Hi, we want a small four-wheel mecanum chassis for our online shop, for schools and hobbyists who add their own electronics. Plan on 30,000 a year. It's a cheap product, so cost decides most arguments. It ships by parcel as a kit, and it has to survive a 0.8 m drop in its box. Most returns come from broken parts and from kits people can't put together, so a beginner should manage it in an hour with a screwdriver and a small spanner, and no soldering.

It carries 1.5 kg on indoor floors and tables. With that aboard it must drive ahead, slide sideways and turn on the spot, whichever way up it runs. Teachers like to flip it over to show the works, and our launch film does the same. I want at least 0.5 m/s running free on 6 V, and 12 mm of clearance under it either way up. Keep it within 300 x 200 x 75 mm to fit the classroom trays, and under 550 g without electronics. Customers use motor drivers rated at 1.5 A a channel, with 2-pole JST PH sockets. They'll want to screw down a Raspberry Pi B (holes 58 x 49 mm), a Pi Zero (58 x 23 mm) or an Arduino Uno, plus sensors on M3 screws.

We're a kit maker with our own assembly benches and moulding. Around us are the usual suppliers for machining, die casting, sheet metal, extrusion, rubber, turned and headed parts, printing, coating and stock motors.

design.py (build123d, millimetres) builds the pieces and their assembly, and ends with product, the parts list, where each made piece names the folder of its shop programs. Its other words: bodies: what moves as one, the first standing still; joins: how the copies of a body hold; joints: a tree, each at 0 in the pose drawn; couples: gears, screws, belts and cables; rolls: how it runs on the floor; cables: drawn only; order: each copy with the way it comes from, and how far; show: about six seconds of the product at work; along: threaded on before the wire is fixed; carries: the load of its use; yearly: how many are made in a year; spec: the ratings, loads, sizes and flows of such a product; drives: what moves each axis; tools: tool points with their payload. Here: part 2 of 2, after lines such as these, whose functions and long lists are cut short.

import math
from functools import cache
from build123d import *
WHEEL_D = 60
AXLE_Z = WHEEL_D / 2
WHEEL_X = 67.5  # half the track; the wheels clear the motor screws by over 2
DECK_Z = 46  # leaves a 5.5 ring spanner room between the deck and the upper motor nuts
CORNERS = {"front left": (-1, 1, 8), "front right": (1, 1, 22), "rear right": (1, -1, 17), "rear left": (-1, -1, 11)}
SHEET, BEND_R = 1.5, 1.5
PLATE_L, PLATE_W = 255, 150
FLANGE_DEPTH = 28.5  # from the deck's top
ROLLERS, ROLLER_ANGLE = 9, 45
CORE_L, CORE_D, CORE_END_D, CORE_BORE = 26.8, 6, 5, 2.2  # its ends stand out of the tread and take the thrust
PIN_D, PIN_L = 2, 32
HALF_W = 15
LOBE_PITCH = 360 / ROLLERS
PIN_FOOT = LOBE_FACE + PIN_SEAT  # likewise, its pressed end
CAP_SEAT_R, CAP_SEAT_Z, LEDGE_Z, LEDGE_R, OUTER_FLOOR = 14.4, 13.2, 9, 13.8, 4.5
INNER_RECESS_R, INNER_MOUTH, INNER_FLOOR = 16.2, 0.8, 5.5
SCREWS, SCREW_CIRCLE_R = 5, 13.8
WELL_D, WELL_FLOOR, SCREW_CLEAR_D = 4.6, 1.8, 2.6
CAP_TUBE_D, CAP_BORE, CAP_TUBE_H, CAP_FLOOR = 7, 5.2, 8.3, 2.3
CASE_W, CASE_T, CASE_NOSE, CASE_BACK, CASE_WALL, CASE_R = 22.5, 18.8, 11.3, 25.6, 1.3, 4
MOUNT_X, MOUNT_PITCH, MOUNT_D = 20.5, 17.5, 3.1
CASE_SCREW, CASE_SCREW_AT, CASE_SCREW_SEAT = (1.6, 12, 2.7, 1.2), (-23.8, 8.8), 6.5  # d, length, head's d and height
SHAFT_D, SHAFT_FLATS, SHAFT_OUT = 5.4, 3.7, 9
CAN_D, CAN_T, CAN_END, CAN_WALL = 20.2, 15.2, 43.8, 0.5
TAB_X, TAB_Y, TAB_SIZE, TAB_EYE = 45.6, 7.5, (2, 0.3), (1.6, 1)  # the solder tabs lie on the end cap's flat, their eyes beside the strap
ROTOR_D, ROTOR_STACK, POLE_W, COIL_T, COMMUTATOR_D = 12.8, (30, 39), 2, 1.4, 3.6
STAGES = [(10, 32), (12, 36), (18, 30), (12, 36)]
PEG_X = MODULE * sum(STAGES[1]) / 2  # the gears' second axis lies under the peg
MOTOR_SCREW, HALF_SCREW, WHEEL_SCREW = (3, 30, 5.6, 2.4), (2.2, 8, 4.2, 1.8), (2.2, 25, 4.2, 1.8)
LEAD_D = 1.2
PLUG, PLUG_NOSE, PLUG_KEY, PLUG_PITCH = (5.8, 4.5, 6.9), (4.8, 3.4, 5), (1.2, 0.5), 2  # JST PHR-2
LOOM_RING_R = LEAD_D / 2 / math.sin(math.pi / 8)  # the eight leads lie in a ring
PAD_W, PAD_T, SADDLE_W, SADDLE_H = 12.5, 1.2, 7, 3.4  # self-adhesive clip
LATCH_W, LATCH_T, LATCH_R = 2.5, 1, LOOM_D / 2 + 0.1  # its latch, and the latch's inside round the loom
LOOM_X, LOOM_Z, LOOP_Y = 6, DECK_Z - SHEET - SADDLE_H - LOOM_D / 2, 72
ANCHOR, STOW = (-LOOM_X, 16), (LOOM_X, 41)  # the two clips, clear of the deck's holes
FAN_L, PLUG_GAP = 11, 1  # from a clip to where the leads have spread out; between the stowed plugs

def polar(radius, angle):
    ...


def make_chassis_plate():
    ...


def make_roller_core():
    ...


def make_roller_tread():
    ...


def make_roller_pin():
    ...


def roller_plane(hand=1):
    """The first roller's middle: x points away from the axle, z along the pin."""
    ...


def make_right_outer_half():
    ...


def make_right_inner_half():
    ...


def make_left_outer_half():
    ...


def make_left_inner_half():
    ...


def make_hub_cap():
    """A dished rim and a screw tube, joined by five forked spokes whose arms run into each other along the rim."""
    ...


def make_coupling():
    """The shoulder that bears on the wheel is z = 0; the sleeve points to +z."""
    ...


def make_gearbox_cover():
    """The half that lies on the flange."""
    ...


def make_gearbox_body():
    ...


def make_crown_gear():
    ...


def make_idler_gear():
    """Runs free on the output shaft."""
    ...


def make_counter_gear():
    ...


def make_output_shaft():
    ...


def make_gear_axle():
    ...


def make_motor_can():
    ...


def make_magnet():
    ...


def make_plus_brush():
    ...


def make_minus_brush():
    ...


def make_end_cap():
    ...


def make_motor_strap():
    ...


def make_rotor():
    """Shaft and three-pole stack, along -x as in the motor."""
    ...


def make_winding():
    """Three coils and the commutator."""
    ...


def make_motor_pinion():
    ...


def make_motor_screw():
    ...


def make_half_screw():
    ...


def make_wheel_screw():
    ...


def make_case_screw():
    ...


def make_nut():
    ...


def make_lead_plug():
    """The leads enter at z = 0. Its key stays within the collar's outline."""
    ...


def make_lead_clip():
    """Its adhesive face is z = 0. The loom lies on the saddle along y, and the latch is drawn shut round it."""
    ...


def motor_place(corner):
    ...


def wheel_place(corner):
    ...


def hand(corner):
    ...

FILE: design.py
def gear_places(corner):
    """Output shaft, counter gear, idler, crown gear and rotor, each turned into mesh with the one before."""
    motor, second = motor_place(corner), Pos(-PEG_X, 0, 0)
    output = CORNERS[corner][2]
    counter = 180 / STAGES[3][0] - output * STAGES[3][1] / STAGES[3][0]
    idler = 180 / STAGES[2][0] - counter * STAGES[2][1] / STAGES[2][0]
    crown = 180 / STAGES[1][0] - idler * STAGES[1][1] / STAGES[1][0]
    rotor = -crown * STAGES[0][1] / STAGES[0][0]
    return [motor * Rot(0, 0, output), motor * second * Rot(0, 0, counter), motor * Rot(0, 0, idler), motor * second * Rot(0, 0, crown), motor * Rot(rotor, 0, 0)]


def roller_places(corner):
    return [wheel_place(corner) * Rot(0, 0, k * LOBE_PITCH) * roller_plane(hand(corner)).location for k in range(ROLLERS)]


def plug_place(corner):
    """The four plugs lie two by two, just behind the second clip."""
    side, end, _ = CORNERS[corner]
    return Plane((STOW[0] - side * (PLUG[0] + PLUG_GAP) / 2, STOW[1] - FAN_L, LOOM_Z + end * (PLUG[1] + PLUG_GAP) / 2), x_dir=(-side, 0, 0), z_dir=(0, -1, 0)).location


def lead_way(corner, pole):
    """A lead as points and directions: from its tab through the first clip, round the loop and through the second clip to its plug."""
    (side, end, _), motor = CORNERS[corner], motor_place(corner)
    aside, up = polar(LOOM_RING_R, 45 - pole * 22.5)
    x, z = ANCHOR[0] + side * aside, LOOM_Z + end * up
    tab = (motor * Pos(-TAB_X, pole * TAB_Y, -CAN_T / 2 - TAB_SIZE[1])).position
    swing = [((x + side * FAN_L / 2, ANCHOR[1] - FAN_L, (3 * z + tab.Z) / 4), (-side, 0, 0.3 * (tab.Z < AXLE_Z)))] if end > 0 else []
    return [
        (tab, (-side, 0, 0)), *swing,
        ((x, ANCHOR[1] - SADDLE_W / 2, z), (0, 1, 0)), ((x, LOOP_Y, z), (0, 1, 0)), ((0, LOOP_Y - x, z), (1, 0, 0)),
        ((-x, LOOP_Y, z), (0, -1, 0)), ((-x, STOW[1] - LATCH_W / 2, z), (0, -1, 0)),
        ((plug_place(corner) * Pos(pole * PLUG_PITCH / 2, 0, 0)).position, (0, -1, 0)),  # red is the same pole of every plug
    ]


FLIP = Rot(180, 0, 0)
RIGHT_HAND = [c for c in CORNERS if hand(c) > 0]
LEFT_HAND = [c for c in CORNERS if hand(c) < 0]
MOTORS = [motor_place(c) for c in CORNERS]
WHEELS = [wheel_place(c) for c in CORNERS]
GEARS = [gear_places(c) for c in CORNERS]
ROLLER_PLACES = [place for c in CORNERS for place in roller_places(c)]
MOUNTS = [motor * Pos(-MOUNT_X, s * MOUNT_PITCH / 2, 0) for motor in MOTORS for s in (1, -1)]

if __name__ == "__main__":
    plate = make_chassis_plate()
    right_outer, right_inner, left_outer, left_inner = make_right_outer_half(), make_right_inner_half(), make_left_outer_half(), make_left_inner_half()
    tread, core, pin, cap, coupling = make_roller_tread(), make_roller_core(), make_roller_pin(), make_hub_cap(), make_coupling()
    body, cover, axle, strap, case_screw = make_gearbox_body(), make_gearbox_cover(), make_gear_axle(), make_motor_strap(), make_case_screw()
    shaft, counter_gear, idler_gear, crown_gear, pinion = make_output_shaft(), make_counter_gear(), make_idler_gear(), make_crown_gear(), make_motor_pinion()
    can, end_cap, magnet, plus_brush, minus_brush, rotor, winding = make_motor_can(), make_end_cap(), make_magnet(), make_plus_brush(), make_minus_brush(), make_rotor(), make_winding()
    motor_screw, nut, half_screw, wheel_screw, plug = make_motor_screw(), make_nut(), make_half_screw(), make_wheel_screw(), make_lead_plug()
    clip = make_lead_clip()
    assembly = Compound(children=[
        Location((0, 0, DECK_Z)) * plate,  # Chassis plate-1
        *[wheel_place(c) * right_outer for c in RIGHT_HAND],  # Right outer half
        *[wheel_place(c) * FLIP * right_inner for c in RIGHT_HAND],  # Right inner half
        *[wheel_place(c) * left_outer for c in LEFT_HAND],  # Left outer half
        *[wheel_place(c) * FLIP * left_inner for c in LEFT_HAND],  # Left inner half
        *[place * tread for place in ROLLER_PLACES],  # Roller tread
        *[place * core for place in ROLLER_PLACES],  # Roller core
        *[place * Pos(0, 0, PIN_FOOT - PIN_L / 2) * pin for place in ROLLER_PLACES],  # Roller pin
        *[w * FLIP * Pos(*polar(SCREW_CIRCLE_R, k * 360 / SCREWS), WELL_FLOOR) * half_screw for w in WHEELS for k in range(SCREWS)],  # Half screw
        *[w * FLIP * Pos(0, 0, INNER_FLOOR) * coupling for w in WHEELS],  # Coupling
        *[w * Pos(0, 0, OUTER_FLOOR) * cap for w in WHEELS],  # Hub cap
        *[w * Pos(0, 0, OUTER_FLOOR + CAP_FLOOR) * wheel_screw for w in WHEELS],  # Wheel screw
        *[m * Pos(0, 0, CASE_T / 2 + SHEET) * motor_screw for m in MOUNTS],  # Motor screw
        *[m * FLIP * Pos(0, 0, CASE_T / 2) * nut for m in MOUNTS],  # Nut
        *[m * body for m in MOTORS],  # Gearbox body
        *[m * cover for m in MOTORS],  # Gearbox cover
        *[m * Pos(CASE_SCREW_AT[0], s * CASE_SCREW_AT[1], CASE_SCREW_SEAT) * case_screw for m in MOTORS for s in (1, -1)],  # Case screw
        *[m * Pos(-PEG_X, 0, 0) * axle for m in MOTORS],  # Gear axle
        *[g[0] * shaft for g in GEARS],  # Output shaft
        *[g[1] * counter_gear for g in GEARS],  # Counter gear
        *[g[2] * idler_gear for g in GEARS],  # Idler gear
        *[g[3] * crown_gear for g in GEARS],  # Crown gear
        *[g[4] * pinion for g in GEARS],  # Motor pinion
        *[g[4] * rotor for g in GEARS],  # Rotor
        *[g[4] * winding for g in GEARS],  # Winding
        *[m * can for m in MOTORS],  # Motor can
        *[m * Rot(a, 0, 0) * magnet for m in MOTORS for a in (0, 180)],  # Magnet
        *[m * end_cap for m in MOTORS],  # End cap
        *[m * plus_brush for m in MOTORS],  # Plus brush
        *[m * minus_brush for m in MOTORS],  # Minus brush
        *[m * strap for m in MOTORS],  # Motor strap
        *[plug_place(c) * plug for c in CORNERS],  # Lead plug
        *[Pos(*at, DECK_Z - SHEET) * clip for at in (ANCHOR, STOW)],  # Lead clip
    ])


# ======== The product

def point(place, x=0, y=0, z=0):
    return [round(v, 3) for v in (place * Pos(x, y, z)).position]


def way(place, x=0, y=0, z=0):
    return [round(v, 6) for v in (place * Pos(x, y, z)).position - place.position]


def copies(name, n, each=1):
    """The copies of a piece that belong to the nth corner."""
    return [f"{name}-{(n - 1) * each + k + 1}" for k in range(each)]


def half_name(corner, which):
    return f"Right {which} half-{RIGHT_HAND.index(corner) + 1}" if hand(corner) > 0 else f"Left {which} half-{LEFT_HAND.index(corner) + 1}"


def moulded(folder, material, finish):
    return {"folder": folder, "material": material, "finish": finish}


def of_motor(material, finish, grams, **more):
    return {"bought": "TT type gearmotor with 1:48 gearbox, 3-6 V, 200 rpm, double shaft", "material": material, "finish": finish, "grams": grams, **more}


YELLOW, CASE_YELLOW = "#f7c00e plastic", "#f6dc12 plastic"
MOTOR_FIXED = {"Gearbox body": 1, "Gearbox cover": 1, "Case screw": 2, "Gear axle": 1, "Motor can": 1, "Magnet": 2, "End cap": 1, "Plus brush": 1, "Minus brush": 1, "Motor strap": 1}
MOTOR_MOVING = {"counter gear": ["Counter gear"], "idler": ["Idler gear"], "crown gear": ["Crown gear"], "rotor": ["Rotor", "Winding", "Motor pinion"]}
MOTOR_RPM, MOTOR_STALL = 200, 0.08  # at the output shaft and 6 V; N m
bodies, joints, joins, couples, drives, cables, tyres = {"frame": ["Chassis plate-1"]}, [], [], [], [], [], []
roller_groups, wheel_groups, motor_steps, wheel_steps = [], [], [], []

for n, corner in enumerate(CORNERS, 1):
    motor, wheel, name = motor_place(corner), wheel_place(corner), f"{corner} wheel"
    outer, inner, outward, inward = half_name(corner, "outer"), half_name(corner, "inner"), way(motor, z=1), way(motor, z=-1)
    treads, cores, pins = (copies(piece, n, ROLLERS) for piece in ("Roller tread", "Roller core", "Roller pin"))
    half_screws = copies("Half screw", n, SCREWS)

    # The wheel, on the gear motor's output shaft; a positive angle drives forward.
    bodies[name] = [outer, inner, *pins, *half_screws, f"Coupling-{n}", f"Hub cap-{n}", f"Wheel screw-{n}", f"Output shaft-{n}"]
    joints.append({"name": name, "type": "hinge", "on": "frame", "moves": name, "at": point(wheel), "axis": [-1, 0, 0]})
    drives.append({"joint": name, "by": [f"Motor can-{n}", f"Rotor-{n}"], "rated": MOTOR_STALL / 4, "peak": MOTOR_STALL, "speed": 6 * MOTOR_RPM, "brake": False})
    tyres.append([name, *treads])
    joins += [[f"Coupling-{n}", inner, "press"], [f"Coupling-{n}", f"Output shaft-{n}", "press"]]

    # Its gear train, from the output back to the rotor.
    driver, driver_copy = name, f"Output shaft-{n}"
    for (gear, pieces), place, (small, large) in zip(MOTOR_MOVING.items(), gear_places(corner)[1:], STAGES[::-1]):
        body_name = f"{corner} {gear}"
        axis = way(motor, x=-CORNERS[corner][0]) if gear == "rotor" else [-1, 0, 0]
        bodies[body_name] = [f"{piece}-{n}" for piece in pieces]
        joints.append({"name": body_name, "type": "hinge", "on": "frame", "moves": body_name, "at": point(place, x=-ROTOR_STACK[0] * (gear == "rotor")), "axis": axis})
        couples.append({"follows": body_name, "drive": driver, "ratio": -large / small, "between": [bodies[body_name][-1], driver_copy]})
        driver, driver_copy = body_name, bodies[body_name][-1]

    # Its nine free rollers.
    roller_steps = []
    for k, (place, tread_copy, core_copy, pin_copy) in enumerate(zip(roller_places(corner), treads, cores, pins), 1):
        roller = f"{corner} roller {k}"
        bodies[roller] = [tread_copy, core_copy]
        joints.append({"name": roller, "type": "hinge", "on": name, "moves": roller, "at": point(place), "axis": way(place, z=1)})
        joins += [[tread_copy, core_copy, "overmould"], [pin_copy, outer, "press"]]
        # The tread isn't pushed on: it is moulded round the core
        roller_groups.append({"group": roller, "steps": [{"put": [core_copy]}, {"put": [tread_copy], "from": way(place, z=1), "travel": CORE_L}]})
        roller_steps += [{"put": [piece], "from": way(place, z=-1), "travel": PIN_L} for piece in (pin_copy, f"@{roller}")]

    # The outer half lies on its face. Each pin is pressed home and stands by itself, and its roller slides down it;
    # the keys then guide the inner half over the nine free ends.
    wheel_groups.append({"group": name, "steps": [
        {"put": [outer]},
        *roller_steps,
        {"put": [inner], "from": inward, "travel": 2 * HALF_W},
        {"put": half_screws, "from": inward, "travel": 2 * HALF_W},
        {"put": [f"Coupling-{n}"], "from": inward, "travel": HALF_W},
    ]})
    unit = [c for piece, each in MOTOR_FIXED.items() for c in copies(piece, n, each)] + [f"{piece}-{n}" for pieces in MOTOR_MOVING.values() for piece in pieces]
    motor_steps += [
        {"put": [*unit, f"Output shaft-{n}"], "path": [way(motor, z=-SHAFT_OUT - 1), [0, 0, -FLANGE_DEPTH - CASE_W]]},
    ]
    # The screw next to the deck goes first, while a spanner reaches its nut from below.
    for _, screw_copy, nut_copy in sorted(zip([-m.position.Z for m in MOUNTS[2 * n - 2:2 * n]], copies("Motor screw", n, 2), copies("Nut", n, 2))):
        motor_steps += [{"put": [screw_copy], "from": outward, "travel": 2 * MOTOR_SCREW[1]}, {"put": [nut_copy], "from": inward, "travel": 12}]
    wheel_steps += [
        {"put": [f"@{name}"], "from": outward, "travel": 2 * HALF_W},
        {"put": [f"Hub cap-{n}"], "from": outward, "travel": HALF_W},
        {"put": [f"Wheel screw-{n}"], "from": outward, "travel": 40},
    ]

    for pole, colour in ((1, "red"), (-1, "black")):
        through = [["frame", [round(v, 3) for v in at], list(heading)] for at, heading in lead_way(corner, pole)]
        cables.append({"d": LEAD_D, "finish": f"{colour} plastic", "through": through})

clips = copies("Lead clip", 1, 2)
joins += [[clip_copy, "Chassis plate-1", "glue"] for clip_copy in clips]

ROLLERS_SPUN = {f"{corner} roller {k + 1}": 360 for corner in CORNERS for k in range(ROLLERS)}
product = {
    "name": "Four-wheel mecanum robot chassis",
    "yearly": 30000,
    "pieces": {
        "Chassis plate": {"folder": "chassis_plate", "material": "aluminium 5052-H32", "finish": "aluminium"},
        "Right outer half": moulded("right_outer_half", "ABS", YELLOW),
        "Right inner half": moulded("right_inner_half", "ABS", YELLOW),
        "Left outer half": moulded("left_outer_half", "ABS", YELLOW),
        "Left inner half": moulded("left_inner_half", "ABS", YELLOW),
        "Roller tread": moulded("roller_tread", "TPE", "black rubber"),
        "Roller core": moulded("roller_core", "PP", "black plastic"),
        "Roller pin": {"folder": "roller_pin", "material": "stainless steel 304", "finish": "stainless steel"},
        "Coupling": moulded("coupling", "ABS", "#a4a8ae plastic"),
        "Hub cap": moulded("hub_cap", "ABS", "black plastic"),
        "Half screw": {"bought": "TAPPING 2.2x8"},
        "Wheel screw": {"bought": "TAPPING 2.2x25"},
        "Motor screw": {"bought": "ISO7045 M3x30"},
        "Nut": {"bought": "ISO4032 M3"},
        "Gearbox body": of_motor("abs", CASE_YELLOW, 3.2),
        "Gearbox cover": of_motor("abs", CASE_YELLOW, 2.6),
        "Case screw": of_motor("zinc steel", "zinc steel", 0.2),
        "Gear axle": of_motor("steel", "steel", 0.4),
        "Output shaft": of_motor("acetal", "white plastic", 1.7),
        "Counter gear": of_motor("acetal", "white plastic", 0.5),
        "Idler gear": of_motor("acetal", "white plastic", 0.9),
        "Crown gear": of_motor("acetal", "white plastic", 0.7),
        "Motor pinion": of_motor("acetal", "white plastic", 0.05),
        "Rotor": of_motor("steel", "steel", 5.1),
        "Winding": of_motor("copper", "copper", 2.2),
        "Motor can": of_motor("zinc steel", "zinc steel", 5.5),
        "Magnet": of_motor("ferrite", "dark grey paint", 2),
        "End cap": of_motor("nylon", "black plastic", 0.8),
        "Plus brush": of_motor("copper", "copper", 0.1),
        "Minus brush": of_motor("copper", "copper", 0.1),
        "Motor strap": of_motor("pvc", "clear", 0.4, flexible=True),
        "Lead plug": {"bought": "JST PH plug, 2 poles, 2 A", "material": "nylon", "finish": "white plastic", "grams": 0.2},
        "Lead clip": {"bought": "self-adhesive cable clip 12.5 x 12.5, snaps shut by hand, for bundles of 4.5", "material": "nylon", "finish": "white plastic", "grams": 0.4},
    },
    "bodies": bodies,
    "joins": joins,
    "joints": joints,
    "couples": couples,
    "drives": drives,
    "tools": [{"on": "Chassis plate-1", "at": [0, 0, DECK_Z], "payload_kg": 1.5}],
    "carries": [{"on": ["Chassis plate-1"], "newtons": 15}],
    "rolls": {"along": [0, 1, 0], "wheels": tyres},
    # The chassis is sold without electronics. One rail, 3 to 6 V and 6 A at most, comes from the buyer's battery, fuse and switch
    # through four H-bridges of 1.5 A. Each motor takes 0.16 A free and 1.5 A stalled, through a red and a black 24 AWG lead
    # from its two tabs to a keyed plug, whose socket is on the buyer's driver. There is no brake, encoder, sensor or fan.
    "cables": cables,
    "order": [
        *roller_groups,
        *wheel_groups,
        {"put": ["Chassis plate-1"]},
        *motor_steps,
        {"put": clips, "from": [0, 0, -1], "travel": FLANGE_DEPTH},  # stuck on open, and snapped shut once the leads lie in them
        *[{"put": [plug_copy], "from": [0, 0, -1], "travel": FLANGE_DEPTH} for plug_copy in copies("Lead plug", 1, 4)],  # each comes crimped on its leads
        *wheel_steps,
    ],
    "show": [
        {"move": {"roll": 250}, "seconds": 2},
        {"move": ROLLERS_SPUN, "seconds": 1},
        {"move": {"roll": -100}, "seconds": 2},
        {"move": {"roll": 0}, "seconds": 1},
    ],
    "spec": {
        "size": [2 * (WHEEL_X + HALF_W), PLATE_L, WHEEL_D],
        "grams": 472,
        "volts": 6,
        "loads": [{"joint": f"{corner} wheel", "newton_metres": MOTOR_STALL} for corner in CORNERS],
    },
}
